Subject: Training quadcopter, 3,000 a year

We run flying schools at about 140 sites, where people learn to fly by the live picture from the craft, and to film. Learners break things and we pay for the repairs, so we want a quadcopter drone of our own. We need 3,000 a year.

Our mechanics have hex keys, pliers and a soldering iron. They must be able to replace a broken rotor support or a motor without scrapping anything sound. Propellers are changed on the field with nothing more than a hex key.

The craft carries a camera for the pilot's live picture and our action camera, 59 x 41 x 30 mm over its lens and 75 g. Some days it carries up to 0.3 kg of cameras in all. Nothing of the craft may show in the middle 110 degrees of the action camera's picture, measured across.

We already own the packs: 14.8 V, 4 Ah, 140 x 45 x 30 mm, 0.4 kg, with an XT60 connector. With one of these and the action camera we need 12 minutes in the air, no more than 1.7 kg in all, and lift of at least 2.5 times the weight.

Our handsets work at 868 MHz and our goggles at 5.8 GHz, and both must reach 500 m. If the link drops, the craft must come home by itself.

We fly in dry weather, from grass and gravel. Reckon with landings at 5 g, flat on the ground. With the propellers off, the craft must fit a case bay of 550 x 400 x 230 mm.

We aim at 250 euros ex works, without pack and action camera. We understand that you have lathes, mills, presses, printing and an assembly line in house, and suppliers for castings, forgings, mouldings, composites, sheet metal, springs, rubber, circuit boards and coatings.

**Design reasoning**

**What the flight asks of each rotor**

I reckon with 1.49 kg ready to fly, or 14.6 N, so each rotor lifts 3.7 N in hover. The pack holds 14.8 V x 4 Ah = 59 Wh. Twelve minutes at 240 W uses 48 Wh, so 240 W is the hover budget.

With 0.3 kg of cameras in all, the craft weighs about 1.7 kg. A 5 g landing then puts 1.7 x 9.81 x 5 / 4 = 21 N on each of four feet.

**Keeping the propellers out of the picture**

| Choice | Option | Result |
|---|---|---|
| Rotor layout | Square X, same 487 mm diagonal | Front discs leave the nose camera 84 degrees: fails |
| | **Front rotors farther apart than the rear ones** | 124 degrees |
| Propeller | 8 inch | Hover power goes with 1/diameter: 300 W, or 60 Wh in 12 minutes: fails |
| | **10 inch** | 240 W |
| | 12 inch, layout scaled up for the same tip gap | 554 mm wide without propellers: misses the case |
| Plates | Carbon sheet | Conducts, so it needs a separate distribution board and insulation |
| | **Circuit-board laminate** | Plate and power distribution are one piece |
| Rotor supports | Carbon tubes | Each also needs a clamp, a motor mount and a foot |
| | **Moulded arms** | One piece does all four jobs |

The front motors stand 436 mm apart and the rear ones 354 mm. Front and rear motors on one side are 288 mm apart, which leaves 34 mm between 254 mm propellers. The rear discs pass 15 mm outside the tail in plan.

The pack lies in the tail and balances the cameras at the nose. It slides in from behind on a rubber pad, and a foam fork cushions its nose.

**One arm for all four corners**

The price aim and the repair bill both point to a single arm. At 12,000 a year a mould pays, and a school stocks one spare. All four roots have the same screw pattern: two M2.5 inserts below and four above.

The arm is 220 mm long and 55 mm high, with the foot moulded on. Its beam is an open lattice with two 2.6 mm rails and a 2 mm spine. The hardest-worked section is where the root gusset ends, 28 mm from the posts and 9.5 mm deep:

- Section modulus: 7.2 x 9.5² / 6 = 108 mm³.
- Full thrust: 13 N x 149 mm / 108 = 18 MPa.
- 5 g landing: 21 N x 140 mm / 108 = 27 MPa.

Glass-filled nylon bears roughly 100 MPa when moist.

The root is held between two plates 37 mm apart. The landing moment of 21 N x 168 mm = 3.5 N m becomes 95 N in the plane of each plate, or 48 N on each lower screw. Eight spacers tie the plates together elsewhere.

**Motors that can be opened**

Each propeller sits directly on a 28 mm outrunner of 900 rpm per volt. That gives 60 / (2π x 900) = 0.0106 N m per ampere.

| Per rotor | Needed | Available |
|---|---|---|
| Hover, about 5,000 rpm | 0.055 N m | 0.15 N m rated |
| Full thrust, 9,500 rpm, about 13 N | 0.2 N m | 0.2 N m at 20 A |
| Speed controller | 20 A | 30 A |

We buy the wound stator and the magnets and make the housing. Two standard 684 bearings carry a 4 mm shaft that slides in their inner rings. A spring washer preloads them. With the motor off its arm and the clip removed, the bell pulls out by hand, so a worn bearing doesn't cost a motor.

Lift passes through the clip and a washer into the lower bearing, then through the base and four M3 screws into the arm.

The propeller nuts have right-hand threads on the anticlockwise rotors and left-hand threads on the others, so drag tightens them. A 2.5 mm cross hole takes a 2 mm hex key as a bar.

**Power, signals and the compass**

The lower plate has heavy copper, plus on top and minus below. The XT60 sets a limit of 60 A for the whole craft. A single conductor at 60 A would put about 120 microtesla on a compass 100 mm away, more than the earth's field. With the return 1.6 mm below it, about 2 remain. The battery's leads lie farther apart and add to that, so the compass is to be tested under power. The satellite receiver and compass therefore stand on a mast at that height.

Supply leads run under each arm, between its posts, to pads on the lower plate. The 5 V lead has the craft's only four-pole plug, so it can't enter any of the three-pole sockets. The control aerial stands on a post at the tail, and the video antenna hangs beside the front left arm, far from it.

**What each piece is made of**

| Pieces | Material | Process, and what it asks |
|---|---|---|
| Lower, upper and camera plates | FR4, 1.6 mm | Routed circuit board: flat outlines, rounded inner corners |
| Arm | PA6-GF30 | Moulded: 1 degree of draft, one slide for the foot's windows |
| Propellers | PA6-GF30 | Moulded in two hands, hub reamed |
| Spacers, aerial post, mast ends | Aluminium 6061 | Turned from bar |
| Motor base, bell cap | Aluminium 6061 | Turned, then milled |
| Propeller adapters | Aluminium 7075 | Turned and drilled |
| Propeller nuts | Aluminium 6061 | Turned and drilled |
| Speed controller, flight, satellite and video supply boards | FR4 | Circuit boards |
| Heat spreaders | Aluminium 1050 | Stamped from strip |
| Flux ring | Mild steel | Turned from tube, plated: it must carry the magnets' flux |
| Shaft | Stainless 420 | Headed, turned, hardened, ground |
| Controller case, satellite puck | ASA | Moulded: stands sunlight |
| Pads, battery fork | Foam, rubber | Die-cut from self-adhesive sheet |

Bought, among others: receiver, transmitter, regulator, pilot's camera, antennas, connectors, straps and fasteners.

**Building it and mending it**

Motors and speed controllers go on the arms first. The arms, spacers, flight controller and pilot's camera go on the lower plate, and the upper plate, with the receiver on it, closes the frame. Mast, video transmitter, action camera and pack follow. Propellers come last, after set-up by USB.

A motor comes off with four screws and three plugs. An arm takes longer. Its controller's leads pass between the posts, so the upper plate must come off first, with 24 screws. A new speed controller needs two power joints soldered.

**Check against the brief**

- Clear picture, 110 degrees: met, 124.
- Case bay, 550 x 400 x 230 mm: met, 477 x 344 x 206 mm without propellers.
- Mass, 1.7 kg: met by estimate, 1.49 kg; to be weighed.
- 12 minutes with the action camera: 48 of 59 Wh by calculation; to be tested. With 0.3 kg of cameras I expect about 10.
- Lift, 2.5 times the weight: about 46 N at 60 A, or 3.1 times, and 2.8 with 0.3 kg of cameras; to be tested.
- 5 g landing: not shown yet. The arm's beam reaches 27 of roughly 100 MPa, but without the notches and weld lines of its lattice, which are to be worked out; the foot and the rest of the craft are to be tested.
- Range of 500 m and return home: to be tested; the return also depends on firmware.
- Repair without scrapping sound parts: met for the motor; an arm costs its cable ties and, at the front, an adhesive pad, and it is slow. Whether you count those as scrap is a question to you, still open.
- Propeller change with a hex key: met, a 2 mm key is 2.3 mm over its corners and the nut's hole 2.5 mm.
- Dry weather: met; the motors are open and the boards aren't sealed against rain.
- Grass and gravel: not shown. The video antenna and the main leads' tie hang too near the ground, as told below, and the open motors are to be tested with grit.
- 250 euros: not costed; the sum over all pieces and the assembly has to be made before release. The single arm mould, the plate that also distributes the power and the camera plate cut from the same laminate serve it.

Weak spots, of which I accept all but the video antenna's height and the bare plus lead:

- The centre of mass lies about 10 mm behind the rotor centre, so the rear rotors work about 7% harder than the average.
- The pilot's camera sees the front left propeller, and on its other side the action camera's lens, from about 50 degrees off its axis.
- The video antenna hangs about 16 mm above the ground, which is little on gravel. Its stem must be reshaped to carry it higher.
- Bells and propellers must be balanced by hand.
- Only its insulation guards the 170 mm of plus lead between the battery plug and the fuse. This stays open until the fuse sits at the plug or a tough sleeve covers the lead.

**A live pack between four propellers**

A fault here can burn or cut someone or bring the craft down. Three pieces guard against it:

- A cable tie holds both main leads to the lower plate, between the rear right arm's posts. Without it, a pull at the battery plug would go into the solder. Its head hangs 10 mm above the ground, so gravel can wear it; the head has to move to the plate's upper side.
- A fuse joins the plus lead to the lower plate. Without it, only pulling the plug would end a short in the drives. It carries 60 A at three quarters of its rating: 60 / 0.75 = 80 A. If a full pack still gives 12 V at its rated 120 A, its resistance is at most (16.8 - 12) / 120 = 40 milliohm. With about 2 more in the leads, a short draws at least 16.8 / 0.042 = 400 A, five times the fuse's rating, and melts it. How quickly is to be tested.
- A switch on the upper plate's nose keeps all four motors off until hands are clear. The battery plug lies beside the rear right propeller; the switch is more than 80 mm from the nearest one. Once it is on, the handset can start the motors. Left on from the last flight, it would guard nobody at the plug, so after each plugging-in the flight controller must read it as off before on counts. It reads the switch only while the motors stand, so a knock in flight can't stop them, and a broken track reads as off. That is firmware, and to be tested.

Another weak spot I don't accept: clamps are missed on the other supply leads, those of the speed controllers, the regulator and the accessory outlet. A pull there still goes into the solder. They too need cable ties just ahead of their joints, but most of them drop too steeply for one, so new places for their pads have to be worked out. The model that follows doesn't have these ties, and that holds up its release.

design.py (build123d, millimetres) builds the pieces and their assembly, and ends with product, the parts list, where each made piece names the folder of its shop programs. Its other words: bodies: what moves as one, the first standing still; joins: how the copies of a body hold; joints: a tree, each at 0 in the pose drawn; cables: drawn only; order: each copy with the way it comes from, and how far; show: about six seconds of the product at work; in_place: wound, tied or threaded where it sits; yearly: how many are made in a year; spec: the ratings, loads, sizes and flows of such a product; drives: what moves each axis; tools: tool points with their payload; balances: it walks, flies, swims or balances. Part 1 of 3:

FILE: design.py
"""Spider-frame camera quadcopter: two circuit-board plates, four truss arms and four outrunner drives."""
import math

from build123d import *


# x forward, y left, z up. The feet stand on z = 0, the origin lies under the centre of the four rotors.
DRAFT = 1
BREAK = 0.3  # chamfer on turned edges and lead-ins
SEAM = 0.4  # width and depth of the seams in bought cases
BOARD_T = 1.6
FOAM_T = 3
PITCH = {2: 0.4, 2.5: 0.45, 3: 0.5, 5: 0.8}  # ISO metric coarse threads
CLEAR = {2: 2.2, 2.5: 2.7, 3: 3.2}  # their clearance holes
WIDE = {2.5: 2.9, 3: 3.4}  # ISO 273 medium, where a moulding sets the pattern
HEAD_D = {2: 3.8, 2.5: 4.5, 3: 5.5}  # ISO 4762 heads
HEAD_FREE = {2: 5.5, 2.5: 6.5, 3: 7.5}  # kept free of live copper
KEY = {2: 1.5, 2.5: 2, 3: 2.5}

# Layout
ARM_H = 55
GAP = 37  # between the plates
DECK_Z = ARM_H - GAP
BELLY_Z = DECK_Z - BOARD_T
ROOF_Z = ARM_H + BOARD_T
REACH = 177  # from an arm's posts to its motor
FRONT_ROOT = (82, 51.5, 70)  # x, y and heading of the left arms
REAR_ROOT = (-26.5, 43.5, 131)
ROTORS = ["front right", "front left", "rear left", "rear right"]
SPIN = [1, -1, 1, -1]  # 1: anticlockwise from above
BLADE_ANGLES = [55, -13, 0, 30]

# Arm: x runs from the posts to the motor
POST_PITCH = 22
POST_R = 4.5
ROOT_HALF = 15.6
WAIST = (76, 12)
NECK = (170, 18.2)
NECK_R = 15
PAD_D, PAD_T = 41, 4.5
PAD_BORE = 9
MOTOR_HOLES = (16, 19)  # the M3 cross of 22 mm motors
KIDNEY_R, KIDNEY_W, KIDNEY_SPAN = 15, 5, 28
TAB_END, TAB_W, TAB_T, TAB_R = -22.5, 24, 4.5, 4.5
TAB_HOLE = (-18, 8)
TAB_WINDOW = (-10.7, 11, 9)  # x, length, width
BEAM_START = (28, 45.5)  # x and z at which the gusset runs into the beam's underside
BEAM_SLOPE = 1.5
BEAM_END, RAMP_END = 146, 158
GUSSET_Z = 23
TUNNEL = [(-6.5, 10.5), (-2.5, 7), (3, 7), (6, 12.6), (32, 10.9)]  # half of the cable way between the posts
ROOT_POCKET = (3.4, 10.4, 11.6, 2.5)  # x, length, width, roof
POST_POCKET = (5.9, 10.2, 3.4, 5.2, 8.5)  # x, y, length, width, depth
CELL_START, CELL, CELLS = 9, 24, 6
RAIL, RIB, CELL_R = 2.6, 2, 1.2
EDGE_R = 1
FOOT = [(159, 52), (159.8, 0), (176.5, 0), (194, 52)]
FOOT_T = 5.5
FOOT_ARCH = [(164, 53), (164.6, 30.5), (181.6, 30.5), (189.2, 53)]
FOOT_EYE = [(164.8, 24), (165, 5.5), (173, 5.5), (179, 24)]
INSERT_D, INSERT_L = 3.5, 4  # M2.5, knurled; it stands on a pin in the mould, so the melt fills its knurl
POST_CORE_D, POST_CORE_TIP = 2, 1.7  # the pins run on through the inserts and core the posts

# Plates: corners of the left edge as x, y, radius, from the tail forward
TAIL_X, TAIL_HALF = -171, 28
EAR_XS, EAR_Y, EAR_R = (-156, -93.5), 30.5, 4.5
LOOP_XS, LOOP_L, LOOP_W, LOOP_EDGE = (-125, -61.5), 25, 3, 35
FLANK = [(-43.5, LOOP_EDGE, 3), (-19.5, 55.5, 4.5), (23, 42, 110), (71.5, 60.5, 4.5), (98, 50.5, 40)]
NOSE_HALF = FLANK[-1][1]
NOSE_X, STEP_X, STEP_Y = 169, 159, 14
NOTCH_X = 166
STRAP_SLOT = (128, -19, 3, 18)  # x, y, length, width
TAIL_SLOTS = [(-98, 16.5, 25), (-98, -16.5, 25), (-104, 0, 25), (-77, 0, 22)]  # x, y, length
TAIL_SLOT_W = 3.5
TAIL_HOLE = (-150, 0)
RING_D, RING_HOLE, SCREW_RING = 7.5, 3, 6
RINGS = [(x, s * 15.5) for x in (-20.5, 11, 26.5, 58) for s in (1, -1)] + [(x, s * 23) for x in (19, 65.5) for s in (1, -1)] + [(-13, 0)]
MIDDLE_SPACERS = [(-5, -15.5), (-5, 15.5)]
SPACERS = [(x, s * EAR_Y) for x in EAR_XS for s in (-1, 1)] + MIDDLE_SPACERS + [(132.5, -39), (132.5, 3)]
SPACER_D, SPACER_THREAD, SPACER_DRILL = 5, 7.5, 9.5
BROW_X = 137  # the upper plate's front edge behind the action camera
BROW_NOTCH = (113.5, -31, -5)  # x, right and left side
BROW_CORNER = (140, 42)  # where the upper plate's left corner is cut back
HATCH = (68, 26, 6)  # length, width, radius: finger room over the flight controller
LOOP_HOLE, LOOP_HOLE_D = (101, -10), 16  # passes the action camera's plug
ROOF_PORTS = [(-70, 0, 90), (79, 0, 90)]  # x, y, turn of the sockets at the ends of the receiver's tracks
BRANCH_PAD = (-15, 9.5)  # solder pads behind a front arm's posts
REAR_PADS = [(11, 32), (0, 32)]  # plus and minus of the rear left arm, ahead of the battery
BATTERY_PADS = [(42, -34), (-13, -39)]  # plus and minus
OUTLET_PADS = [(-11, -30), (-19, -29.8)]
FEED_PADS = [(4, -44), (-1, -40.5)]
SENSE_SOCKET = (57, -37, 180)  # pack voltage and current
FUSE, FUSE_AT = (12, 8, 5), (51, -27.5)  # bridges the gap between the plus pad and the plate's copper
MAIN_TIE_AT, MAIN_TIE_TURN = (-24, -41.7), 20  # where both main leads pass between the rear right posts, and their heading
MAIN_TIE_HALF, MAIN_TIE_H, TIE_HOLE = 3.5, 10, 3.6  # half the room in the tie, its height over the plate, and the holes for it
SWITCH, SWITCH_LEVER, SWITCH_AT = (10, 5, 4.5), (2, 2, 7), (116, 9)  # on the upper plate's nose, clear of the propellers

# Motor: z from the arm's top
MOTOR_D = 28
BASE_T, BASE_CHAMFER = 4, 1
TUBE_D, TUBE_BORE, TUBE_TOP = 11, 7.8, 24
SHOULDER_D = 12.6
BASE_VENT_R, BASE_VENT_D = 9.6, 4.5
LEAD_NOTCH_R, LEAD_NOTCH_W, LEAD_NOTCH_CORNER = 7, 7, 2
BEARING_BORE, BEARING_D, BEARING_W, BEARING_RING = 4, 9, 4, 5.6  # 684
SEAT_D = BEARING_D - 0.01  # N7
STATOR_D, STACK, STATOR_Z, TEETH = 22, 16, 6.3, 12
YOKE_D, TOOTH_W, SHOE_T, SLOT_MOUTH = 13.4, 1.6, 0.8, 1.5
COIL_RISE = 1.7
AIR_GAP, MAGNET_T, MAGNETS, MAGNET_W = 0.3, 1.5, 14, 4.2
RING_BORE = STATOR_D + 2 * (AIR_GAP + MAGNET_T)
RING_Z = 4.8
SHIM_D, SHIM_BORE, SHIM_T = 6, 4.1, 0.5
SPRING_T, SPRING_FITTED, SPRING_FREE = 0.1, 0.5, 0.9  # the curved washer takes up 0.25 either way
CAP_Z = TUBE_TOP + SPRING_FITTED
RING_H = CAP_Z - RING_Z
CAP_RIM, CAP_H = 4.4, 6
COMB_W, COMB_H = MAGNET_W + 0.1, 1.5  # a notch in the spigot spaces and stops each magnet
SPIGOT_D, SPIGOT_BORE, SPIGOT_H = RING_BORE + 0.04, 23.5, CAP_Z - STATOR_Z - STACK + COMB_H  # pressed into the ring
VENTS, VENT_R, VENT_W, VENT_SPAN = 6, 9.8, 3.4, 15
SHAFT_END = -2.4
JOURNAL_D = BEARING_BORE - 0.01  # ground; it slides in the inner rings, so that the spring washer preloads them
SHAFT_PRESS_D = BEARING_BORE + 0.02  # ground, in a reamed bore
CLIP_GROOVE, CLIP_D, CLIP_T = 3.2, 7, 0.6  # DIN 6799
GROOVE_W, CLIP_Z = CLIP_T + 0.05, -SHIM_T - CLIP_T
ADAPTER_Z = CAP_Z + CAP_H
FLANGE_D, FLANGE_T = 17, 3.5
ADAPTER_PCD, COUNTERBORE_D, COUNTERBORE_H = 11, 4.2, 2.2
PILOT_D, PILOT_H = 5.5, 2  # H7
COLLAR_D, SHAFT_TOP = PILOT_D - 0.01, ADAPTER_Z + PILOT_H - 0.2  # the shaft's collar stops on the cap and centres the adapter
STUD_D, STUD_L, STUD_THREAD = 5, 13, 7.5  # M5
WASHER_BORE, WASHER_D, WASHER_T = 5.3, 10, 1  # ISO 7089 M5
SPINNER_H, SPINNER_SKIRT, SPINNER_TIP, SPINNER_R = 12.5, 4, 0.8, 11
SPINNER_THREAD, SPINNER_DRILL = 7.3, 8.7
TOMMY_D, TOMMY_Z = 2.5, 7.6

# Propeller, 10 x 5 inch: radius, chord, blade angle, thickness
HUB_D, HUB_H, HUB_BORE = 13, 6, 6
HUB_SEAT_D, HUB_SEAT_H = HUB_BORE - 0.02, 4  # centres the reamed hub on the adapter
BLADE = [(3, 9.5, 0, 4.4), (10, 12, 10, 4.3), (18, 16, 24, 3.6), (28, 22, 30, 3), (41, 26, 26, 2.7), (56, 27, 20, 2.4),
         (71, 26, 16, 2.1), (86, 23, 13, 1.8), (100, 19, 11.5, 1.6), (112, 15, 10, 1.4), (121, 11, 9.5, 1.3), (127, 6, 9, 1.2)]
CAMBER, BLADE_LEAD = 0.04, 0.45  # camber and share ahead of the spar, of the chord
BLADE_WALL, BLADE_EDGE = 0.9, 0.5  # the mould fills this wall, which runs out to the trailing edge in a short wedge
BLADE_STATIONS = (0.08, 0.18, 0.32, 0.5, 0.7, 0.85, 0.95, 1)  # roots of the share of the chord, close together round the nose
BLADE_RISE = 0.2  # share of a section's rise that lies above the hub's middle
HUB_Z = ADAPTER_Z + FLANGE_T

# Speed controller: from the middle of its board's underside
ESC_AT = 86  # along the arm; the tie goes round its middle
ESC_L, ESC_W = 52, 26
PHASE_YS = (-8, 0, 8)
FET_XS, FET = (6.5, 14.5), (6, 5, 1)
SPREADER, SPREADER_X = (30, 21, 2), 4
CAN_D, CAN_L, CAN_LEAD = 8, 12, (0.6, 3.5, 3)  # capacitor; its leads' thickness, pitch and lap
CAN_YS = (-CAN_D / 2, CAN_D / 2)
SLEEVE_Z = CAN_D / 2 - FET[2] - SPREADER[2]
SLEEVE_T, SLEEVE_R = 0.4, 2.4
SHRUNK_W = ESC_W - 0.06
SLEEVE = [(-39, 21.5), (-28, SHRUNK_W), (37, SHRUNK_W)]  # x, inside width
BULLET_PIN, BULLET_D, BULLET_L, BULLET_CUP, BULLET_GRIP = 3.5, 4.6, 8, 5, 6
ESC_POWER_PAD, ESC_SIGNAL_PAD = (-22, 7.5), (-23.5, 8.5)
TIE_W, TIE_T, TIE_HEAD = 3, 1, (5.5, 6.5, 6)

# Battery and plugs
VOLTS, PEAK_AMPS, LIMIT_AMPS = 14.8, 20, 60  # four cells; one motor; the whole craft
BATTERY, BATTERY_X = (140, 45, 30), -82
GRIP_T, GRIP_INSET = 1.5, 4  # rubber pad under the pack, short of its ends
BATTERY_Z = DECK_Z + GRIP_T
TAIL_END, NOSE_END = BATTERY_X - BATTERY[0] / 2, BATTERY_X + BATTERY[0] / 2
BUFFER_L, BUFFER_H, CHEEK_L, CHEEK_W = 14, 10, 14, 5  # foam fork round the pack's nose
STRAP_W, STRAP_T = 20, 1.2
PLUG_GRIP = 0.03  # contacts are sprung this much into their sockets
XT_W, XT_T, XT_PITCH = 15.5, 8, 7.2  # XT60
XT_PLUG_L, XT_SOCKET_L, XT_NOSE, XT_WALL = 16, 8.5, 7.5, 0.8
XT_GRIP, XT_GRIP_PITCH = (6, 2, 0.4), 3  # finger grooves: length, width, depth
MAIN_PLUG = ((-124.5, -39.2, 33.2), 32, 50)  # joint face, rise and roll
OUTLET = ((-106.5, -28.8, 40), 0, -90)
FEED_PLUG = ((23, -42.5, 29), 0, 80)
BALANCE_PLUG, BALANCE_AT = (7.5, 4, 14.8), (-106, 27, 19)  # JST XHP-5
MAIN_D, BRANCH_D, PHASE_D, BALANCE_D, SIGNAL_D, CORE_D = 3.8, 2.5, 1.8, 2, 1.5, 0.9  # leads: 12, 16 and 18 AWG, balance lead, a thin lead, one core of a ribbon

# Flight controller
FC_X, FC_L, FC_W, FC_R, FC_WALL = 36, 62, 40, 4, 1.5
TRAY_H, LID_H = 8.5, 6.5
LID_GAP = 0.2  # at the rim, so that the screws clamp the board
CUP_Z, CASE_SCREW_L = BOARD_T - LID_GAP, 9.5
FC_BOARD = (58, 36)
FC_SCREWS = [(a * 23.5, b * 12.5) for a in (-1, 1) for b in (-1, 1)]
FC_BOSS_D, FC_PILOT, FC_HOLE, FC_CUP_D = 4.8, 1.7, 2.6, 4.8
FC_SOCKETS = [(14, -14, 0), (14, 14, 180), (-14, 14, 180), (-14, -14, 0), (-5, -14, 0)]  # x, y, turn: motors 1 to 4, pack sensor
FC_INLET = (4.5, -14, 0)  # 5 V: the craft's only four-pole socket, so that the regulator's lead latches in no other
FC_PORTS = [(-25, 0, -90), (25, 0, 90)]  # puck, receiver
MICRO_USB, MICRO_USB_WALL, MICRO_USB_LIP = (7.5, 5, 2.45), 0.3, 0.7  # USB Micro-B set-up socket; its mouth overhangs the board
TONGUE_W, TONGUE_Y = 10, FC_W / 2 - MICRO_USB_LIP  # the board carries it out to the case's left face
BOOT_BUTTON, BOOT_HOLE = (-10, 7.5), 2.5
GH_PITCH, GH_END, GH_W, GH_H, GH_WALL, GH_MATED = 1.25, 4.5, 4.2, 4.1, 0.6, 7.3  # JST GH
LATCH_W, LATCH_T, LATCH_BARB, LATCH_ZS = 2, 0.4, 0.35, (1.8, 3.2, 6.8)  # its latch: tip, catch and root
UNIT, UNIT_R, REGULATOR_BODY = (40, 23, 8), 1.2, (36, 22, 9)  # video transmitter and regulator
UNIT_AT, UNIT_TURN = (15.3, 13.85, 40), -4.5  # on the rear face of the front roots
UNIT_PAD, UNIT_PAD_AT = (30, 10), (1, 6.5)
UNIT_TIES = [(12.3, 36), (31, 45)]  # place along the arm and underside of the rail
MICROPHONE = (3, 7.3, 8, 9)  # x, y, diameter, height
LAMP, LEAD_BOOT = (-4, 16, 1.8), (9, 5)  # regulator: x, length and width of its two lamp windows; diameter and length of its boot
RECEIVER, RECEIVER_X = (44, 26, 10), -120

# Satellite puck and its mast
MAST_X, ROD_L = -11, 46
ROD_W, ROD_SEAT, ROD_SQUARE = 4, 6, 4.05  # the square rod clocks the head to the foot
ROD_BORE, ROD_LEAD_IN, CHIP_ROOM = 4.2, 0.9, 1.5  # the broach's pilot
MAST_HUB_D, MAST_HUB_H, MAST_FOOT_D, MAST_FOOT_T, MAST_SCREW_R = 8, 8, 22, 4, 7.5
MAST_HEAD_D, MAST_HEAD_T = 32, 2
PUCK_D, DISH_H, DOME_H, DOME_R = 46, 4.6, 5.4, 4.4
PUCK_WALL, LIP_T, LIP_H = 1.4, 1, 1.2
PEGS, PEG_D, PEG_PAD_HOLE = [(-7, 9), (7, 9)], 2.5, 3  # they clock the dish to the mast's head
LEDGES, LEDGE_W, KEY_DEPTH = (0, 150, 270), 1.6, 1.3  # unevenly spaced keys: the compass goes in one way only
PUCK_SCREW_R, PUCK_SCREW_ANGLES, PUCK_SCREW_L = 18, (90, 210, 330), 6.5
PUCK_WELL_D, PUCK_WELL_H, PUCK_BOSS_D = 4.6, 1.9, 4.4
PUCK_BOARD_D, PUCK_BOARD_T = 40, 1
PATCH, PATCH_FEED, PATCH_PIN, PATCH_HOLE = (25, 25, 2), (2.5, 0), (0.8, 2.4), 1  # feed pin: place, diameter and length
PUCK_LEAD_D, PUCK_LEAD_ANGLE = 3, 45

# Cameras and video
CAMERA = (21, 59, 41)
CAMERA_AT = (BROW_X + 5, -17.5, DECK_Z + FOAM_T)  # middle of its lower rear edge
CAMERA_FACE_T, CAMERA_R, CAMERA_DOOR_T = 2.5, 3, 3
LENS_AT, LENS_D, LENS_L = (17, 26.5), 21, 7
LENS_CAP_D, LENS_CAP_L, LENS_CAP_BORE = 26, 5, LENS_D - 0.04  # pushed on
DISPLAY = (-18, 24, 12, 21)  # y, z, width, height
BUTTON_D, MODE_BUTTON, SHUTTER_Y = 10, (0, 10), -18
USB_PLUG, USB_NOSE, USB_X, USB_Z = (13, 4, 10), (3, 5, 6.8), 2, 12  # angled mini USB
BAND_YS, BAND_W = (-23, -15), 6
BACK_PAD_W = 62
PILOT_X, PILOT_Y = 155, 32.5  # middle of the camera plate
PILOT_PLATE_W, PILOT_TAB, PILOT_EYE, TAB_PLAY = 35, 10, 20, 0.3
PILOT_BOARD, PILOT_HOLES, POST_L = 32, [(-14, 14), (14, -14)], 20
PILOT_LENS_D, PILOT_LENS_L = 14, 19  # M12 lens
SUPPLY_AT, SUPPLY_BOARD = (98, -2), (36, 34)
SUPPLY_HEADERS = [(-14, -14.5), (-14, 14.5), (14, -13), (14, 13)]  # plus at the rear; the board fits one way round
HEADER_PITCH, HEADER_PIN, HEADER_HOLE, HEADER_H, HEADER_OUT = 2.54, 0.64, 1, 3.8, 3
SUPPLY_SOCKETS = [(13.5, 5, 90), (13.5, -5, 90), (0, 13, 180)]  # pilot camera, action camera, transmitter
SMA_D, SMA_L, SMA_AF, SMA_AT = 6.35, 7, 8, (-6.5, 4.7)  # SMA, 1/4-36
STEM_D, STEM_R, STEM_STRAIGHT, STEM_RUN, STEM_SIDE, STEM_DROP = 4.5, 8, 10, 44, 6, 14
MUSHROOM_D, MUSHROOM_H, MUSHROOM_END_D, MUSHROOM_SEAM = 33, 16, 25, 6.5
AERIAL_X, AERIAL_POST_D, AERIAL_POST_H = -162, 4, 74
AERIAL_FOOT_D, AERIAL_FOOT_H, AERIAL_TAPER_Z, AERIAL_THREAD, AERIAL_DRILL = 7, 8, 30, 5.5, 7.5
WHIP_HUB, WHIP_D, WHIP_L, WHIP_SPREAD, WHIP_LEAN, WHIP_TIP = (3, 12), 1.6, 90, 35, 7, (3, 20)  # over the caps; the wires are 82 long, a quarter wave at 868 MHz

ON_BASE = (Align.CENTER, Align.CENTER, Align.MIN)
HANGING = (Align.CENTER, Align.CENTER, Align.MAX)


def tan(angle):
    return math.tan(math.radians(angle))


def polar(radius, angle):
    return radius * math.cos(math.radians(angle)), radius * math.sin(math.radians(angle))


def spot(place, x, y, z=0):
    """A point of a placed piece, in the craft's coordinates."""
    return tuple((place * Pos(x, y, z)).position)


def beam_z(x):
    """Height of the arm's underside."""
    return BEAM_START[1] + (x - BEAM_START[0]) * tan(BEAM_SLOPE)


def standing(board, z, sockets):
    return [board * Pos(x, y, z) * Rot(0, 0, turn) for x, y, turn in sockets]


def plug_place(at, rise, roll):
    return Pos(*at) * Rot(0, -rise, 0) * Rot(roll, 0, 0)


def unit_place(arm, side):
    """The rear face of a front arm's root, z pointing out of it."""
    x, y, z = UNIT_AT
    return arm * Pos(x, side * y, z) * Rot(0, 0, side * UNIT_TURN) * Rot(-side * (90 + DRAFT), 0, 0)


# Places
FLIP = Rot(180, 0, 0)
ARMS = [Pos(x, side * y) * Rot(0, 0, side * heading) for (x, y, heading), side in ((FRONT_ROOT, -1), (FRONT_ROOT, 1), (REAR_ROOT, 1), (REAR_ROOT, -1))]
MOTORS = [arm * Pos(REACH, 0, ARM_H) for arm in ARMS]
BELLS = [Pos(motor.position) * Rot(0, 0, angle) for motor, angle in zip(MOTORS, BLADE_ANGLES)]
CCW_BELLS, CW_BELLS = [[bell for bell, spin in zip(BELLS, SPIN) if spin == hand] for hand in (1, -1)]
ESC_DROP = SLEEVE_Z + CAN_D / 2 + SLEEVE_T
ESCS = [arm * Pos(ESC_AT, 0, beam_z(ESC_AT)) * Rot(0, -BEAM_SLOPE, 0) * Pos(0, 0, -ESC_DROP) for arm in ARMS]
POST_HOLES = [(0, s * POST_PITCH / 2) for s in (-1, 1)]
TAB_HOLES = [(TAB_HOLE[0], s * TAB_HOLE[1]) for s in (-1, 1)]
TOP_HOLES = POST_HOLES + TAB_HOLES
INSERTS = [Pos(x, y, DECK_Z) * FLIP for x, y in POST_HOLES] + [Pos(x, y, ARM_H) for x, y in TOP_HOLES]
MOTOR_SCREWS = [polar(MOTOR_HOLES[k % 2] / 2, 45 + 90 * k) for k in range(4)]
BASE_VENTS = [polar(BASE_VENT_R, angle) for angle in (-90, 0, 90)]
ADAPTER_SCREWS = [polar(ADAPTER_PCD / 2, 60 + 120 * k) for k in range(3)]
LOWER_SCREWS = [spot(arm, *hole)[:2] for arm in ARMS for hole in POST_HOLES]
UPPER_SCREWS = [spot(arm, *hole)[:2] for arm in ARMS for hole in TOP_HOLES]
MAST_HOLES = [(s * MAST_SCREW_R, 0) for s in (-1, 1)]
ROOF_SCREWS = [(MAST_X + x, y) for x, y in MAST_HOLES] + [(AERIAL_X, 0)]
HEADER_XS = (-HEADER_PITCH / 2, HEADER_PITCH / 2)
BRANCH_PADS = [[spot(arm, BRANCH_PAD[0], s * BRANCH_PAD[1])[:2] for s in (1, -1)] for arm in ARMS[:2]] + [[(x, s * y) for x, y in REAR_PADS] for s in (1, -1)]
PUCK_SCREWS = [polar(PUCK_SCREW_R, angle) for angle in PUCK_SCREW_ANGLES]
FC = Pos(FC_X, 0, DECK_Z + FOAM_T)
SUPPLY = Pos(*SUPPLY_AT, DECK_Z + HEADER_H)
SOCKETS_3 = standing(FC, TRAY_H + BOARD_T, FC_SOCKETS) + standing(SUPPLY, BOARD_T, SUPPLY_SOCKETS) + standing(Pos(), DECK_Z, [SENSE_SOCKET])
SOCKETS_4 = standing(FC, TRAY_H + BOARD_T, [FC_INLET])
SOCKETS_6 = standing(FC, TRAY_H + BOARD_T, FC_PORTS) + standing(Pos(), ROOF_Z, ROOF_PORTS)
REGULATOR_SEAT, TRANSMITTER_SEAT = unit_place(ARMS[0], -1), unit_place(ARMS[1], 1)
REGULATOR, TRANSMITTER = REGULATOR_SEAT * Pos(0, 0, FOAM_T), TRANSMITTER_SEAT * Pos(0, 0, FOAM_T)
XT_MAIN, XT_FEED, XT_OUTLET = plug_place(*MAIN_PLUG), plug_place(*FEED_PLUG), plug_place(*OUTLET) * Rot(0, 180, 0)
ROD_Z = ROOF_Z + MAST_FOOT_T + MAST_HUB_H - ROD_SEAT
PUCK = Pos(MAST_X, 0, ROD_Z + ROD_L - ROD_SEAT + MAST_HUB_H + MAST_HEAD_T + FOAM_T)
PILOT = Plane((PILOT_X - BOARD_T / 2, PILOT_Y, DECK_Z + GAP / 2), (0, 1, 0), (1, 0, 0)).location
USB = Pos(*CAMERA_AT) * Pos(USB_X, (CAMERA[1] + USB_PLUG[1]) / 2, USB_Z)
WHIP_OFFSET = (AERIAL_POST_D + WHIP_HUB[0]) / 2
WHIP = Pos(AERIAL_X, WHIP_OFFSET, ROOF_Z + AERIAL_POST_H)
MAIN_TIE = Pos(*MAIN_TIE_AT, DECK_Z) * Rot(0, 0, MAIN_TIE_TURN)
TIE_HOLES = [spot(MAIN_TIE, 0, s * (MAIN_TIE_HALF + TIE_T / 2))[:2] for s in (-1, 1)]


# Sketches
def rounded(corners, radius=0):
    """A polygon through corners (x, y) or (x, y, radius)."""
    if sum(a[0] * b[1] - b[0] * a[1] for a, b in zip(corners, corners[1:] + corners[:1])) < 0:
        corners = corners[::-1]
    with BuildSketch() as sketch:
        Polygon(*[c[:2] for c in corners], align=None)
        for x, y, *own in corners:
            if r := own[0] if own else radius:
                fillet(sketch.vertices().sort_by_distance((x, y, 0))[0], r)
    return sketch.sketch


def other_side(corners):
    return [(x, -y, *rest) for x, y, *rest in reversed(corners)]


def drilled(d, depth, thread=0, thread_depth=0):
    """Half section of a blind hole from z = 0 upward, with the drill's point and a thread at its major diameter."""
    mouth = [(thread / 2, 0), (thread / 2, thread_depth), (d / 2, thread_depth)] if thread else [(d / 2, 0)]
    return Plane.XZ * rounded([(0, 0), *mouth, (d / 2, depth), (0, depth + d / 2 / tan(59))])


def tapped(thread, thread_depth, depth):
    return drilled(thread - PITCH[thread], depth, thread, thread_depth)


def arm_side():
    return Edge.make_three_point_arc((-POST_R, ROOT_HALF + 0.4), WAIST, NECK)


def arm_half_width(x):
    side = arm_side()
    return side.arc_center.Y - math.sqrt(side.radius ** 2 - (x - side.arc_center.X) ** 2)


def arm_plan():
    root = (-POST_R, arm_half_width(-POST_R))
    with BuildSketch() as plan:
        with BuildLine():
            Line((-POST_R, 0), root)
            ThreePointArc(root, WAIST, NECK)
            Line(NECK, (NECK[0], 0))
            mirror(about=Plane.XZ)
        make_face()
        with Locations((REACH, 0)):
            Circle(PAD_D / 2)
        fillet(plan.vertices().filter_by_position(Axis.X, BEAM_END, REACH), NECK_R)
        fillet(plan.vertices().group_by(Axis.X)[0], POST_R - 1)
    return plan.sketch


def tab_plan():
    half = [(TAB_END, TAB_W / 2, TAB_R), (-INSERT_D / 2 - 1, TAB_W / 2, 0.5)]
    return rounded(half + other_side(half))


def lattice():
    """The triangles that the spine, the side rails and the crossed braces leave open."""
    nodes = []
    for k in range(2 * CELLS + 1):
        x = CELL_START + k * CELL / 2
        nodes.append((x, k % 2))
    nodes = [(nodes[0][0], 1), *nodes, (nodes[-1][0], 1)]
    nodes = [Vector(x, on_rail * (arm_half_width(x) - RAIL + RIB / 2)) for x, on_rail in nodes]
    for a, b, c in zip(nodes, nodes[1:], nodes[2:]):
        sides = [(b - c).length, (c - a).length, (a - b).length]
        centre = (a * sides[0] + b * sides[1] + c * sides[2]) / sum(sides)
        radius = (b - a).cross(c - a).length / sum(sides)
        corners = [tuple(centre + (p - centre) * (1 - RIB / 2 / radius))[:2] for p in (a, b, c)]
        yield rounded(corners, CELL_R)
        yield rounded(other_side(corners), CELL_R)


def kidneys():
    with BuildSketch(Plane.XY.offset(ARM_H)) as slots:
        for middle in (90, -90):
            SlotArc(Edge.make_three_point_arc(*[Vector(REACH, 0) + Vector(polar(KIDNEY_R, middle + k * KIDNEY_SPAN / 2)) for k in (-1, 0, 1)]), KIDNEY_W)
    return slots.sketch


def foot_windows():
    return [Plane.XZ.offset(-FOOT_T / 2) * rounded(corners, 2) for corners in (FOOT_ARCH, FOOT_EYE)]


def plate_edge(loops):
    """The left edge of a plate from the tail to the nose, with its spacer ears and, below, its strap loops."""
    ears = [[(x - EAR_R - 1.5, TAIL_HALF, 1), (x - EAR_R + 0.5, EAR_Y + EAR_R, EAR_R), (x + EAR_R - 0.5, EAR_Y + EAR_R, EAR_R), (x + EAR_R + 1.5, TAIL_HALF, 1)] for x in EAR_XS]
    half = LOOP_L / 2 + LOOP_W
    rear, front = [[(x - half, TAIL_HALF, 1.5), (x - half, LOOP_EDGE, 4), (x + half, LOOP_EDGE, 4), (x + half, TAIL_HALF, 1.5)] for x in LOOP_XS]
    if loops:
        return [(TAIL_X, TAIL_HALF, 8), *ears[0], *rear, *ears[1], *front[:2], *FLANK]
    return [(TAIL_X, TAIL_HALF, 8), *ears[0], *ears[1], (FLANK[0][0] - 3, TAIL_HALF, 4), *FLANK]


def tab_slot():
    with BuildSketch() as slot:
        with Locations((PILOT_X, PILOT_Y)):
            SlotCenterToCenter(PILOT_TAB, BOARD_T + TAB_PLAY, rotation=90)
    return slot.sketch


def lower_outline():
    x, y, length, width = STRAP_SLOT
    nose = [(STEP_X, NOSE_HALF, 3), (STEP_X, STEP_Y + 2, 2), (NOSE_X, STEP_Y - 1, 3), (NOSE_X, y + width / 2 + 3, 3), (NOTCH_X, y + width / 2, 2),
            (NOTCH_X, y - width / 2, 2), (NOSE_X, y - width / 2 - 3, 3), (NOSE_X, -NOSE_HALF, 6)]
    with BuildSketch() as outline:
        add(rounded(plate_edge(True) + nose + other_side(plate_edge(True))))
        with Locations([(at, s * EAR_Y) for at in LOOP_XS for s in (-1, 1)]):
            SlotOverall(LOOP_L, LOOP_W, mode=Mode.SUBTRACT)
        with Locations((x, y)):
            SlotOverall(width, length, rotation=90, mode=Mode.SUBTRACT)
        for *at, slot_length in TAIL_SLOTS:
            with Locations(tuple(at)):
                SlotOverall(slot_length, TAIL_SLOT_W, mode=Mode.SUBTRACT)
        with Locations(TAIL_HOLE):
            Circle(TAIL_SLOT_W / 2, mode=Mode.SUBTRACT)
        add(tab_slot(), mode=Mode.SUBTRACT)
    return outline.sketch


def upper_outline():
    back, right, left = BROW_NOTCH
    nose = [(BROW_CORNER[0], NOSE_HALF, 10), (STEP_X, BROW_CORNER[1], 2), (STEP_X, STEP_Y + 1, 3), (BROW_X, STEP_Y + 1, 2), (BROW_X, left, 3),
            (back, left, 4), (back, right, 4), (BROW_X, right, 3), (BROW_X, -NOSE_HALF, 6)]
    with BuildSketch() as outline:
        add(rounded(plate_edge(False) + nose + other_side(plate_edge(False))))
        with Locations((FC_X, 0)):
            RectangleRounded(*HATCH, mode=Mode.SUBTRACT)
        with Locations(LOOP_HOLE):
            Circle(LOOP_HOLE_D / 2, mode=Mode.SUBTRACT)
        add(tab_slot(), mode=Mode.SUBTRACT)
    return outline.sketch


def camera_plate_outline():
    half = [(PILOT_TAB / 2, GAP / 2 + BOARD_T, 0.4), (PILOT_TAB / 2, GAP / 2 - 0.8, 0.6), (PILOT_TAB / 2 + 1.4, GAP / 2 - 0.8, 0.6),
            (PILOT_TAB / 2 + 1.4, GAP / 2, 0), (PILOT_PLATE_W / 2, GAP / 2, 1)]  # a tab with the router's relief beside it
    top = [(-x, y, r) for x, y, r in reversed(half)] + half
    with BuildSketch() as outline:
        add(rounded(top + other_side(top)))
        Circle(PILOT_EYE / 2, mode=Mode.SUBTRACT)
    return outline.sketch


def oblong(length, width, radius=2):
    with BuildSketch() as outline:
        RectangleRounded(length, width, radius)
    return outline.sketch


def disc(d):
    with BuildSketch() as outline:
        Circle(d / 2)
    return outline.sketch


def blade_point(row, u):
    """A point of the aerofoil: u runs from the trailing edge along the face (-1), round the nose (0) and along the back (1)."""
    radius, chord, angle, thickness = row
    (width, rise), s = polar(chord, angle), u * u
    wall = BLADE_WALL - (BLADE_WALL - BLADE_EDGE) * s ** 16
    half = 1.3 * (thickness - BLADE_WALL) * u * (1 - s) + wall / 2 * u / math.hypot(u, 0.1)
    return Vector(radius, (BLADE_LEAD - s) * width, (BLADE_RISE - s) * rise + 4 * CAMBER * chord * s * (1 - s) + half)


def blade_section(row):
    stations = [*(-u for u in reversed(BLADE_STATIONS)), 0, *BLADE_STATIONS]
    points = [blade_point(row, u) for u in stations]
    return Face(Wire([Edge.make_spline(points, parameters=stations), Edge.make_line(points[-1], points[0])]))


def band(inside, thickness):
    """A strap of that thickness drawn round an outline."""
    with BuildSketch() as strap:
        add(inside)
        offset(amount=thickness)
        add(inside, mode=Mode.SUBTRACT)
    return strap.sketch


def drafted(sketch, height, angle=DRAFT):
    """An extrusion whose walls lean in by the mould's draft, or out if the angle is negative."""
    face = sketch.face()
    with BuildPart() as prism:
        extrude(face, height)
        walls = prism.faces() - prism.faces().filter_by(Plane(face))
        draft(walls, Plane(face.center(), z_dir=face.normal_at() * height), angle)
    return prism.part


def arm_cores():
    """What the lower mould half leaves open: the lattice, the tab's window and the pocket between the posts."""
    x, length, width, roof = ROOT_POCKET
    low = beam_z(0) - 1
    openings = [drafted(Pos(0, 0, low) * cell, ARM_H - low + 1) for cell in (*lattice(), Pos(TAB_WINDOW[0], 0) * oblong(*TAB_WINDOW[1:]))]
    return openings + [drafted(Pos(x, 0, low) * oblong(length, width), ARM_H - roof - low)]


def post_pockets():
    """What the upper half cores out between the posts and the lattice."""
    x, y, length, width, depth = POST_POCKET
    return [drafted(Pos(x, s * y, ARM_H) * oblong(length, width, CELL_R), -depth) for s in (-1, 1)]


# Frame
def make_arm():
    pad_z = ARM_H - PAD_T
    with BuildPart() as tunnel:
        add(drafted(Pos(0, 0, DECK_Z - 1) * rounded(TUNNEL + other_side(TUNNEL), 2), GAP))
        split(bisect_by=Plane((0, 0, beam_z(0)), z_dir=(-tan(BEAM_SLOPE), 0, 1)), keep=Keep.BOTTOM)
    with BuildPart() as foot:
        extrude(Plane.XZ * rounded([(*FOOT[0], 0), *FOOT[1:3], (*FOOT[3], 0)], 2.5), FOOT_T, both=True)
        top, sole = FOOT_T / 2, FOOT_T / 2 - FOOT[0][1] * tan(DRAFT)
        extrude(Plane.YZ * rounded([(sole, 0), (top, FOOT[0][1]), (-top, FOOT[0][1]), (-sole, 0)]), 2 * REACH, mode=Mode.INTERSECT)
        fillet([edge for face in foot.faces().sort_by(SortBy.AREA)[-2:] for edge in face.edges().sort_by(Axis.Z)[:-1]], EDGE_R)
        add([drafted(window, FOOT_T + 1, 2 * DRAFT) for window in foot_windows()], mode=Mode.SUBTRACT)
    with BuildPart() as arm:
        add(drafted(Pos(0, 0, ARM_H) * arm_plan(), -GAP))
        fillet(arm.edges().group_by(Axis.Z)[-1], EDGE_R)
        with BuildSketch(Plane.XZ):  # what lies under gusset, beam and pad
            with BuildLine():
                post = Line((POST_R - 0.4, 0), (POST_R - 0.4 + GUSSET_Z * tan(DRAFT), GUSSET_Z))
                Spline(post @ 1, BEAM_START, tangents=[post % 1, polar(1, BEAM_SLOPE)], tangent_scalars=[1.3, 1.3])
                beam = Line(BEAM_START, (BEAM_END, beam_z(BEAM_END)))
                Spline(beam @ 1, (RAMP_END, pad_z), tangents=[beam % 1, (1, 0)])
                Polyline((RAMP_END, pad_z), (REACH + PAD_D, pad_z), (REACH + PAD_D, 0), post @ 0)
            make_face()
        extrude(amount=PAD_D, both=True, mode=Mode.SUBTRACT)
        fillet(arm.edges(Select.NEW).filter_by_position(Axis.Z, DECK_Z + 1, pad_z + 0.1), EDGE_R)
        add(tunnel.part, mode=Mode.SUBTRACT)
        add(drafted(Pos(0, 0, ARM_H) * tab_plan(), -TAB_T))
        add(arm_cores() + post_pockets(), mode=Mode.SUBTRACT)
        with Locations((REACH, 0, ARM_H)):
            Cylinder(PAD_BORE / 2, PAD_T, align=HANGING, mode=Mode.SUBTRACT)
            with Locations(MOTOR_SCREWS):
                Cylinder(WIDE[3] / 2, PAD_T, align=HANGING, mode=Mode.SUBTRACT)
        add([drafted(slot, -PAD_T - 1) for slot in kidneys().faces()], mode=Mode.SUBTRACT)
        add(foot.part)
        with Locations(INSERTS):
            Cylinder(INSERT_D / 2, INSERT_L, align=HANGING, mode=Mode.SUBTRACT)
        with Locations([(x, y, ARM_H) for x, y in TAB_HOLES]):
            Cylinder(CLEAR[2.5] / 2, TAB_T, align=HANGING, mode=Mode.SUBTRACT)
        with Locations([(x, y, DECK_Z + GAP / 2) for x, y in POST_HOLES]), Locations(Pos(), FLIP):
            Cone(POST_CORE_TIP / 2, POST_CORE_D / 2, GAP / 2 - INSERT_L, align=ON_BASE, mode=Mode.SUBTRACT)
    return arm.part


def make_lower_plate():
    with BuildPart() as plate:
        extrude(lower_outline(), BOARD_T)
        for places, d in ((LOWER_SCREWS, WIDE[2.5]), (SPACERS, CLEAR[3]), (RINGS, RING_HOLE), (TIE_HOLES, TIE_HOLE)):
            with Locations(places):
                Hole(d / 2)
    return plate.part


def make_upper_plate():
    with BuildPart() as plate:
        extrude(upper_outline(), BOARD_T)
        for places, d in ((UPPER_SCREWS, WIDE[2.5]), (ROOF_SCREWS, CLEAR[2.5]), (SPACERS, CLEAR[3])):
            with Locations(places):
                Hole(d / 2)
    return plate.part


def make_camera_plate():
    with BuildPart() as plate:
        extrude(camera_plate_outline(), BOARD_T)
        with Locations(PILOT_HOLES):
            Hole(CLEAR[2] / 2)
    return plate.part


def make_spacer():
    with BuildPart() as spacer:
        Cylinder(SPACER_D / 2, GAP, align=ON_BASE)
        chamfer(spacer.edges().filter_by(GeomType.CIRCLE), BREAK)
        for end in (Pos(), Pos(0, 0, GAP) * FLIP):
            revolve(end * tapped(3, SPACER_THREAD, SPACER_DRILL), mode=Mode.SUBTRACT)
    return spacer.part


# Drive
def make_motor_base():
    r, tube, seat = MOTOR_D / 2, TUBE_D / 2, SEAT_D / 2
    with BuildPart() as base:
        revolve(Plane.XZ * rounded([
            (seat + BREAK, 0), (r - BASE_CHAMFER, 0), (r, BASE_CHAMFER), (r, BASE_T - BREAK), (r - BREAK, BASE_T), (SHOULDER_D / 2, BASE_T), (SHOULDER_D / 2, STATOR_Z),
            (tube, STATOR_Z), (tube, TUBE_TOP - BREAK), (tube - BREAK, TUBE_TOP), (seat + BREAK, TUBE_TOP), (seat, TUBE_TOP - BREAK), (seat, TUBE_TOP - BEARING_W),
            (TUBE_BORE / 2, TUBE_TOP - BEARING_W), (TUBE_BORE / 2, BEARING_W), (seat, BEARING_W), (seat, BREAK)]))
        with BuildSketch():
            with Locations(MOTOR_SCREWS):
                Circle(3 / 2)
            with Locations(BASE_VENTS):
                Circle(BASE_VENT_D / 2)
            with Locations((-r, 0)):
                RectangleRounded(2 * (r - LEAD_NOTCH_R), LEAD_NOTCH_W, LEAD_NOTCH_CORNER)
        extrude(amount=BASE_T, mode=Mode.SUBTRACT)
    return base.part


def make_stator_core():
    with BuildPart() as core:
        with BuildSketch():
            Circle(STATOR_D / 2)
            Circle(STATOR_D / 2 - SHOE_T, mode=Mode.SUBTRACT)
            with PolarLocations(STATOR_D / 2, TEETH, 180 / TEETH):
                Rectangle(4 * SHOE_T, SLOT_MOUTH, mode=Mode.SUBTRACT)
            with PolarLocations(STATOR_D / 4, TEETH):
                Rectangle(STATOR_D / 2 - SHOE_T, TOOTH_W)
            Circle(YOKE_D / 2)
            Circle(TUBE_D / 2 + 0.02, mode=Mode.SUBTRACT)  # bond line
        extrude(amount=STACK)
    return core.part


def make_winding():
    inner, outer = YOKE_D / 2 + 0.1, STATOR_D / 2 - SHOE_T - 0.4
    with BuildPart() as coil:
        loft([(Plane.YZ.offset(r) * Pos(0, STACK / 2) * oblong(2 * r * tan(180 / TEETH) - 0.4, STACK + 2 * COIL_RISE, r / 5)).face() for r in (inner, outer)])
        Box(STATOR_D, TOOTH_W, STACK, align=ON_BASE, mode=Mode.SUBTRACT)
    with BuildPart() as winding:
        with PolarLocations(0, TEETH):
            add(coil.part)
        with BuildSketch(Plane.XY.offset(-0.4)):  # the wires that cross from coil to coil
            Circle(inner + 0.8)
            Circle(inner - 0.2, mode=Mode.SUBTRACT)
        extrude(amount=-1)
    return winding.part


def ring(outside, bore, height):
    with BuildPart() as tube:
        Cylinder(outside / 2, height, align=ON_BASE)
        Hole(bore / 2)
    return tube.part


def make_bearing_inner():
    return ring(BEARING_RING, BEARING_BORE, BEARING_W)


def make_bearing_outer():
    with BuildPart() as outer:
        add(ring(BEARING_D, BEARING_RING + 0.1, BEARING_W))
        with Locations((0, 0, 0), (0, 0, BEARING_W)):  # the shields lie below the faces
            Cylinder(BEARING_D / 2 - 0.8, 0.6, mode=Mode.SUBTRACT)
    return outer.part


def make_shaft_washer():
    return ring(SHIM_D, SHIM_BORE, SHIM_T)


def make_spring_washer():
    """Bowed between the upper bearing's inner ring and the cap."""
    r, rise = SHIM_D / 2, SPRING_FITTED - SPRING_T
    radius = (r * r + rise * rise) / (2 * rise)
    with BuildPart() as washer:
        with BuildSketch(Plane.XZ):
            with Locations((0, radius + SPRING_T)):
                Circle(radius + SPRING_T)
                Circle(radius, mode=Mode.SUBTRACT)
        extrude(amount=SHIM_D, both=True)
        add(ring(SHIM_D, SHIM_BORE, 2 * SPRING_FREE).moved(Pos(0, 0, -SPRING_FREE)), mode=Mode.INTERSECT)
    return washer.part


def make_flux_ring():
    with BuildPart() as flux:
        add(ring(MOTOR_D, RING_BORE, RING_H))
        chamfer(flux.edges().filter_by(GeomType.CIRCLE).group_by(SortBy.RADIUS)[0].sort_by(Axis.Z)[-1], BREAK)
    return flux.part


def make_magnet():
    with BuildPart() as magnet:
        with BuildSketch():
            Circle(RING_BORE / 2 - 0.02)  # less the bond line
            Circle(RING_BORE / 2 - MAGNET_T, mode=Mode.SUBTRACT)
            Rectangle(RING_BORE, MAGNET_W, align=(Align.MIN, Align.CENTER), mode=Mode.INTERSECT)
        extrude(amount=STACK)
    return magnet.part


def make_bell_cap():
    r = MOTOR_D / 2
    with BuildPart() as cap:
        revolve(Plane.XZ * rounded([
            (BEARING_BORE / 2, 0), (SPIGOT_BORE / 2, 0), (SPIGOT_BORE / 2, -SPIGOT_H), (SPIGOT_D / 2 - BREAK, -SPIGOT_H), (SPIGOT_D / 2, BREAK - SPIGOT_H),
            (SPIGOT_D / 2, 0), (r, 0), (r, CAP_RIM), (FLANGE_D / 2, CAP_H), (BEARING_BORE / 2 + BREAK, CAP_H), (BEARING_BORE / 2, CAP_H - BREAK)]))
        with BuildSketch():
            for k in range(VENTS):
                SlotArc(Edge.make_three_point_arc(*[polar(VENT_R, (k + 0.5) * 360 / VENTS + s * VENT_SPAN / 2) for s in (-1, 0, 1)]), VENT_W)
            with Locations(ADAPTER_SCREWS):
                Circle(2 / 2)
        extrude(amount=CAP_H, mode=Mode.SUBTRACT)
        with Locations((0, 0, -SPIGOT_H)), PolarLocations(SPIGOT_BORE / 2, MAGNETS):
            Box(2 * MAGNET_T, COMB_W, COMB_H, align=ON_BASE, mode=Mode.SUBTRACT)
    return cap.part


def make_shaft():
    r, seat, collar, groove = JOURNAL_D / 2, SHAFT_PRESS_D / 2, COLLAR_D / 2, CLIP_GROOVE / 2
    with BuildPart() as shaft:
        revolve(Plane.XZ * rounded([
            (0, SHAFT_END), (r - BREAK, SHAFT_END), (r, SHAFT_END + BREAK), (r, CLIP_Z), (groove, CLIP_Z), (groove, CLIP_Z + GROOVE_W), (r, CLIP_Z + GROOVE_W),
            (r, CAP_Z), (seat, CAP_Z), (seat, ADAPTER_Z), (collar, ADAPTER_Z), (collar, SHAFT_TOP - BREAK), (collar - BREAK, SHAFT_TOP), (0, SHAFT_TOP)]))
    return shaft.part


def make_adapter():
    r, seat, stud, step, top = FLANGE_D / 2, HUB_SEAT_D / 2, STUD_D / 2, FLANGE_T + HUB_SEAT_H, FLANGE_T + STUD_L
    with BuildPart() as adapter:
        revolve(Plane.XZ * rounded([
            (0, PILOT_H), (PILOT_D / 2, PILOT_H), (PILOT_D / 2, BREAK), (PILOT_D / 2 + BREAK, 0), (r, 0), (r, FLANGE_T - BREAK), (r - BREAK, FLANGE_T),
            (seat, FLANGE_T), (seat, step - seat + stud), (stud, step), (stud, top - 2 * BREAK), (stud - 2 * BREAK, top), (0, top)]))
        with Locations([(x, y, FLANGE_T) for x, y in ADAPTER_SCREWS]):
            CounterBoreHole(CLEAR[2] / 2, COUNTERBORE_D / 2, COUNTERBORE_H)
    return adapter.part


def make_spinner():
    r = WASHER_D / 2
    with BuildPart() as spinner:
        with BuildSketch(Plane.XZ):
            with BuildLine():
                Polyline((SPINNER_TIP, SPINNER_H), (0, SPINNER_H), (0, 0), (r, 0), (r, SPINNER_SKIRT))
                RadiusArc((r, SPINNER_SKIRT), (SPINNER_TIP, SPINNER_H), -SPINNER_R)
            make_face()
        revolve()
        revolve(tapped(STUD_D, SPINNER_THREAD, SPINNER_DRILL), mode=Mode.SUBTRACT)
        extrude(Pos(0, 0, TOMMY_Z) * (Plane.YZ * disc(TOMMY_D)), r, both=True, mode=Mode.SUBTRACT)
    return spinner.part


def make_propeller_ccw():
    with BuildPart() as blade:
        loft([blade_section(row) for row in BLADE])
    with BuildPart() as propeller:
        end = HUB_D / 2 - HUB_H / 2 * tan(DRAFT)
        revolve(Plane.XZ * rounded([(0, -HUB_H / 2), (end, -HUB_H / 2), (HUB_D / 2, 0), (end, HUB_H / 2), (0, HUB_H / 2)]))
        with PolarLocations(0, 2):
            add(blade.part)
        Hole(HUB_BORE / 2)
    return propeller.part


def make_propeller_cw():
    with BuildPart() as propeller:
        add(make_propeller_ccw())
        mirror(about=Plane.XZ, mode=Mode.REPLACE)
    return propeller.part


# Standard parts
def hex_socket(across, z):
    with BuildSketch(Plane.XY.offset(z)) as socket:
        RegularPolygon(across / 2, 6, major_radius=False)
    return socket.sketch


def cap_screw(d, length):
    """ISO 4762"""
    with BuildPart() as screw:
        Cylinder(HEAD_D[d] / 2, d, align=ON_BASE)
        Cylinder(d / 2, length, align=HANGING)
        ends = screw.edges().filter_by(GeomType.CIRCLE).sort_by(Axis.Z)
        chamfer([ends[0], ends[-1]], d / 10)
        extrude(hex_socket(KEY[d], d), -0.55 * d, mode=Mode.SUBTRACT)
    return screw.part


def make_arm_screw():
    return cap_screw(2.5, 5)


def make_mast_screw():
    return cap_screw(2.5, 5)


def make_spacer_screw():
    return cap_screw(3, 8)


def make_motor_screw():
    return cap_screw(3, 8)


def make_small_screw():
    return cap_screw(2, 6)

def tapping_screw(length):
    """ST2.2 with a pan head"""
    with BuildPart() as screw:
        revolve(Plane.XZ * rounded([(0, -length), (0.2, -length), (1.1, 1.8 - length), (1.1, 0), (2.1, 0), (2.1, 1.8, 0.8), (0, 1.8)]))
        with Locations((0, 0, 1.8)), PolarLocations(0, 2, 0, 180):
            Box(2.2, 0.5, 2, mode=Mode.SUBTRACT)
    return screw.part


def make_case_screw():
    return tapping_screw(CASE_SCREW_L)


def make_puck_screw():
    return tapping_screw(PUCK_SCREW_L)


def make_insert():
    with BuildPart() as insert:
        Cylinder(INSERT_D / 2, INSERT_L, align=HANGING)
        Hole(2.5 / 2)
    return insert.part


def make_clip():
    with BuildPart() as clip:
        add(ring(CLIP_D, CLIP_GROOVE, CLIP_T))
        with Locations((CLIP_D / 2, 0)):
            Box(CLIP_D, 0.85 * CLIP_GROOVE, 2 * CLIP_T, mode=Mode.SUBTRACT)
    return clip.part


def make_propeller_washer():
    return ring(WASHER_D, WASHER_BORE, WASHER_T)


def make_camera_post():
    with BuildPart() as post:
        extrude(hex_socket(4, 0), POST_L)
        Hole(2 / 2)
    return post.part


# Speed controller
def slab(outline, thickness):
    with BuildPart() as piece:
        extrude(outline, thickness)
    return piece.part


def controller_outline():
    return oblong(ESC_L, ESC_W, 1)


def make_controller_board():
    return slab(controller_outline(), BOARD_T)


def make_transistor():
    return slab(oblong(*FET[:2], 0.2), FET[2])


def make_heat_spreader():
    return slab(oblong(*SPREADER[:2]), SPREADER[2])


def make_capacitor():
    thick, pitch, lap = CAN_LEAD
    with BuildPart() as can:
        extrude(Plane.YZ.offset(-0.5) * disc(CAN_D - 0.1), -CAN_L)
        fillet(can.edges().filter_by(GeomType.CIRCLE), 0.6)
        with BuildSketch(Plane.YZ):
            with Locations([(s * pitch / 2, BOARD_T - SLEEVE_Z + thick / 2) for s in (-1, 1)]):
                Rectangle(thick, thick)
        extrude(amount=lap, both=True)
    return can.part


def make_bullet_socket():
    with BuildPart() as socket:
        extrude(Plane.YZ.offset(-BULLET_CUP) * disc(BULLET_D), BULLET_CUP + BULLET_L)
        Box(BULLET_CUP, BULLET_D, BULLET_D, align=(Align.MAX, Align.CENTER, Align.MIN), mode=Mode.SUBTRACT)  # solder tongue
        extrude(Plane.YZ.offset(BULLET_L) * disc(BULLET_PIN - PLUG_GRIP), -BULLET_GRIP - 0.5, mode=Mode.SUBTRACT)
    return socket.part


def make_bullet_plug():
    with BuildPart() as plug:
        revolve(rounded([(-BULLET_GRIP, 0), (-BULLET_GRIP, BULLET_PIN / 2, 1), (0, BULLET_PIN / 2), (0, BULLET_D / 2), (BULLET_GRIP, BULLET_D / 2, 1.2), (BULLET_GRIP, 0)]), Axis.X)
    return plug.part


def make_sleeve():
    with BuildPart() as sleeve:
        for wall, mode in ((SLEEVE_T, Mode.ADD), (0, Mode.SUBTRACT)):
            loft([(Plane.YZ.offset(x) * oblong(width + 2 * wall, CAN_D + 2 * wall, SLEEVE_R + wall)).face() for x, width in SLEEVE], ruled=True, mode=mode)
    return sleeve.part


def make_arm_tie():
    rail = arm_half_width(ESC_AT + TIE_W / 2)
    top = ARM_H - beam_z(ESC_AT - TIE_W / 2)
    side, bottom = ESC_W / 2 + SLEEVE_T, -CAN_D - 2 * SLEEVE_T
    half = [(rail + 0.1, top, EDGE_R), (side, -SLEEVE_R, 3), (side, bottom, SLEEVE_R + SLEEVE_T)]
    with BuildPart() as tie:
        with Locations((0, -side - TIE_HEAD[1] / 2, bottom + TIE_HEAD[2] / 2)):
            Box(*TIE_HEAD)
            fillet(tie.edges(), 0.8)
            Box(TIE_W + 0.4, TIE_HEAD[1], 3 * TIE_T, mode=Mode.SUBTRACT)  # the pawl's slot
        extrude(Plane.YZ * band(rounded(half + [(-y, z, r) for y, z, r in reversed(half)]), TIE_T), TIE_W / 2, both=True)
    return tie.part


# Battery and plugs
def cased(size, radius):
    with BuildPart() as unit:
        Box(*size, align=ON_BASE)
        fillet(unit.edges(), radius)
    return unit.part


def make_battery():
    return cased(BATTERY, 3)


def make_battery_pad():
    return slab(oblong(*PADS["battery"]), GRIP_T)


def buffer_corners():
    """The bar cushions the pack's nose against the middle spacers; the cheeks, flared at their ends, keep it off the solder joints."""
    side, end = BATTERY[1] / 2, NOSE_END - CHEEK_L
    half = [(NOSE_END + BUFFER_L, side + CHEEK_W, 2), (end, side + CHEEK_W, 1), (end, side + CHEEK_W / 2, 1), (end + CHEEK_W, side, 2), (NOSE_END, side, 2)]
    return half + other_side(half)


def make_battery_buffer():
    with BuildPart() as buffer:
        extrude(rounded(buffer_corners()), BUFFER_H)
        with Locations(MIDDLE_SPACERS):
            Hole(SPACER_D / 2)
    return buffer.part


def make_battery_strap():
    slot, top = EAR_Y - LOOP_W / 2, BATTERY_Z + BATTERY[2]
    half = [(slot, BELLY_Z, 0), (slot, DECK_Z, 0), (BATTERY[1] / 2 - 0.5, top, 3)]
    with BuildPart() as strap:
        extrude(Plane.YZ * band(rounded(half + [(-y, z, r) for y, z, r in reversed(half)]), STRAP_T), STRAP_W / 2, both=True)
        with Locations((0, 0, top + STRAP_T)):  # the hook end laps over the loop end
            Box(STRAP_W, BATTERY[1] - 8, STRAP_T, align=ON_BASE)
    return strap.part


def make_main_tie():
    """Round both main leads and the lower plate, its head under the belly; z = 0 is the plate's top."""
    y, top = MAIN_TIE_HALF, MAIN_TIE_H
    with BuildPart() as tie:
        with Locations((0, 0, -BOARD_T - TIE_HEAD[2] / 2)):
            Box(*TIE_HEAD)
            fillet(tie.edges(), 0.8)
            Box(TIE_W + 0.4, 3 * TIE_T, TIE_HEAD[2], mode=Mode.SUBTRACT)  # the pawl's slot
        extrude(Plane.YZ * band(rounded([(-y, -BOARD_T, 0), (y, -BOARD_T, 0), (y, top, 2), (-y, top, 2)]), TIE_T), TIE_W / 2, both=True)
    return tie.part


def make_main_fuse():
    return slab(oblong(*FUSE[:2], 0.5), FUSE[2])


def make_nose_switch():
    with BuildPart() as switch:
        Box(*SWITCH, align=ON_BASE)
        with Locations((-SWITCH_LEVER[0], 0, 0)):
            Box(*SWITCH_LEVER, align=ON_BASE)
    return switch.part


def xt_section(inset=0):
    """The keyed section of an XT60, across x."""
    y, z = XT_W / 2 - inset, XT_T / 2 - inset
    half = [(-y, z), (y - 2.5, z), (y, z - 2.5)]
    return Plane.YZ * rounded(half + other_side(half), 0.5)


def xt_grooves(x):
    length, width, depth = XT_GRIP
    with BuildPart() as grooves:
        with Locations([(x, k * XT_GRIP_PITCH, s * XT_T / 2) for k in (-1, 0, 1) for s in (-1, 1)]):
            Box(length, width, 2 * depth)
    return grooves.part


def make_power_plug():
    with BuildPart() as plug:
        extrude(xt_section(), XT_PLUG_L)
        extrude(xt_section(XT_WALL), XT_NOSE + BREAK, mode=Mode.SUBTRACT)
        add(xt_grooves((XT_NOSE + XT_PLUG_L) / 2), mode=Mode.SUBTRACT)
    return plug.part


def make_power_socket():
    with BuildPart() as socket:
        extrude(xt_section(), -XT_SOCKET_L)
        extrude(xt_section(XT_WALL - PLUG_GRIP / 2), XT_NOSE)
        chamfer(socket.edges().group_by(Axis.X)[-1], BREAK)
        for s in (-1, 1):
            extrude(Plane.YZ * Pos(s * XT_PITCH / 2, 0) * disc(BULLET_PIN), XT_NOSE, mode=Mode.SUBTRACT)
        add(xt_grooves(-XT_SOCKET_L / 2), mode=Mode.SUBTRACT)
    return socket.part


def make_balance_plug():
    return cased(BALANCE_PLUG, 0.4)


def gh_socket(poles):
    length = (poles - 1) * GH_PITCH + GH_END
    with BuildPart() as socket:
        Box(length, GH_W, GH_H, align=ON_BASE)
        with Locations((0, 0, 1)):
            Box(length - 2 * GH_WALL, GH_W - 2 * GH_WALL, GH_H, align=ON_BASE, mode=Mode.SUBTRACT)
        with Locations((0, GH_W / 2, LATCH_ZS[1] + 0.05)):  # window for the latch
            Box(LATCH_W + 0.2, GH_W, 2, align=HANGING, mode=Mode.SUBTRACT)
    return socket.part


def gh_plug(poles):
    side, (tip, catch, root) = GH_W / 2 - GH_WALL, LATCH_ZS
    with BuildPart() as plug:
        with Locations((0, 0, 1)):
            Box((poles - 1) * GH_PITCH + GH_END - 2 * GH_WALL, GH_W - 2 * GH_WALL, GH_MATED - 1, align=ON_BASE)
        chamfer(plug.edges().group_by(Axis.Z)[0], BREAK)
        with Locations((0, side)):  # room for the latch to bend
            Box(LATCH_W + 0.6, 2 * (LATCH_T + 1.5 * LATCH_BARB), root, align=ON_BASE, mode=Mode.SUBTRACT)
        extrude(Plane.YZ * rounded([(side - LATCH_T, root), (side - LATCH_T, tip), (side, tip), (side + LATCH_BARB, catch), (side, catch), (side, root)]), LATCH_W / 2, both=True)
    return plug.part


def make_socket_3():
    return gh_socket(3)
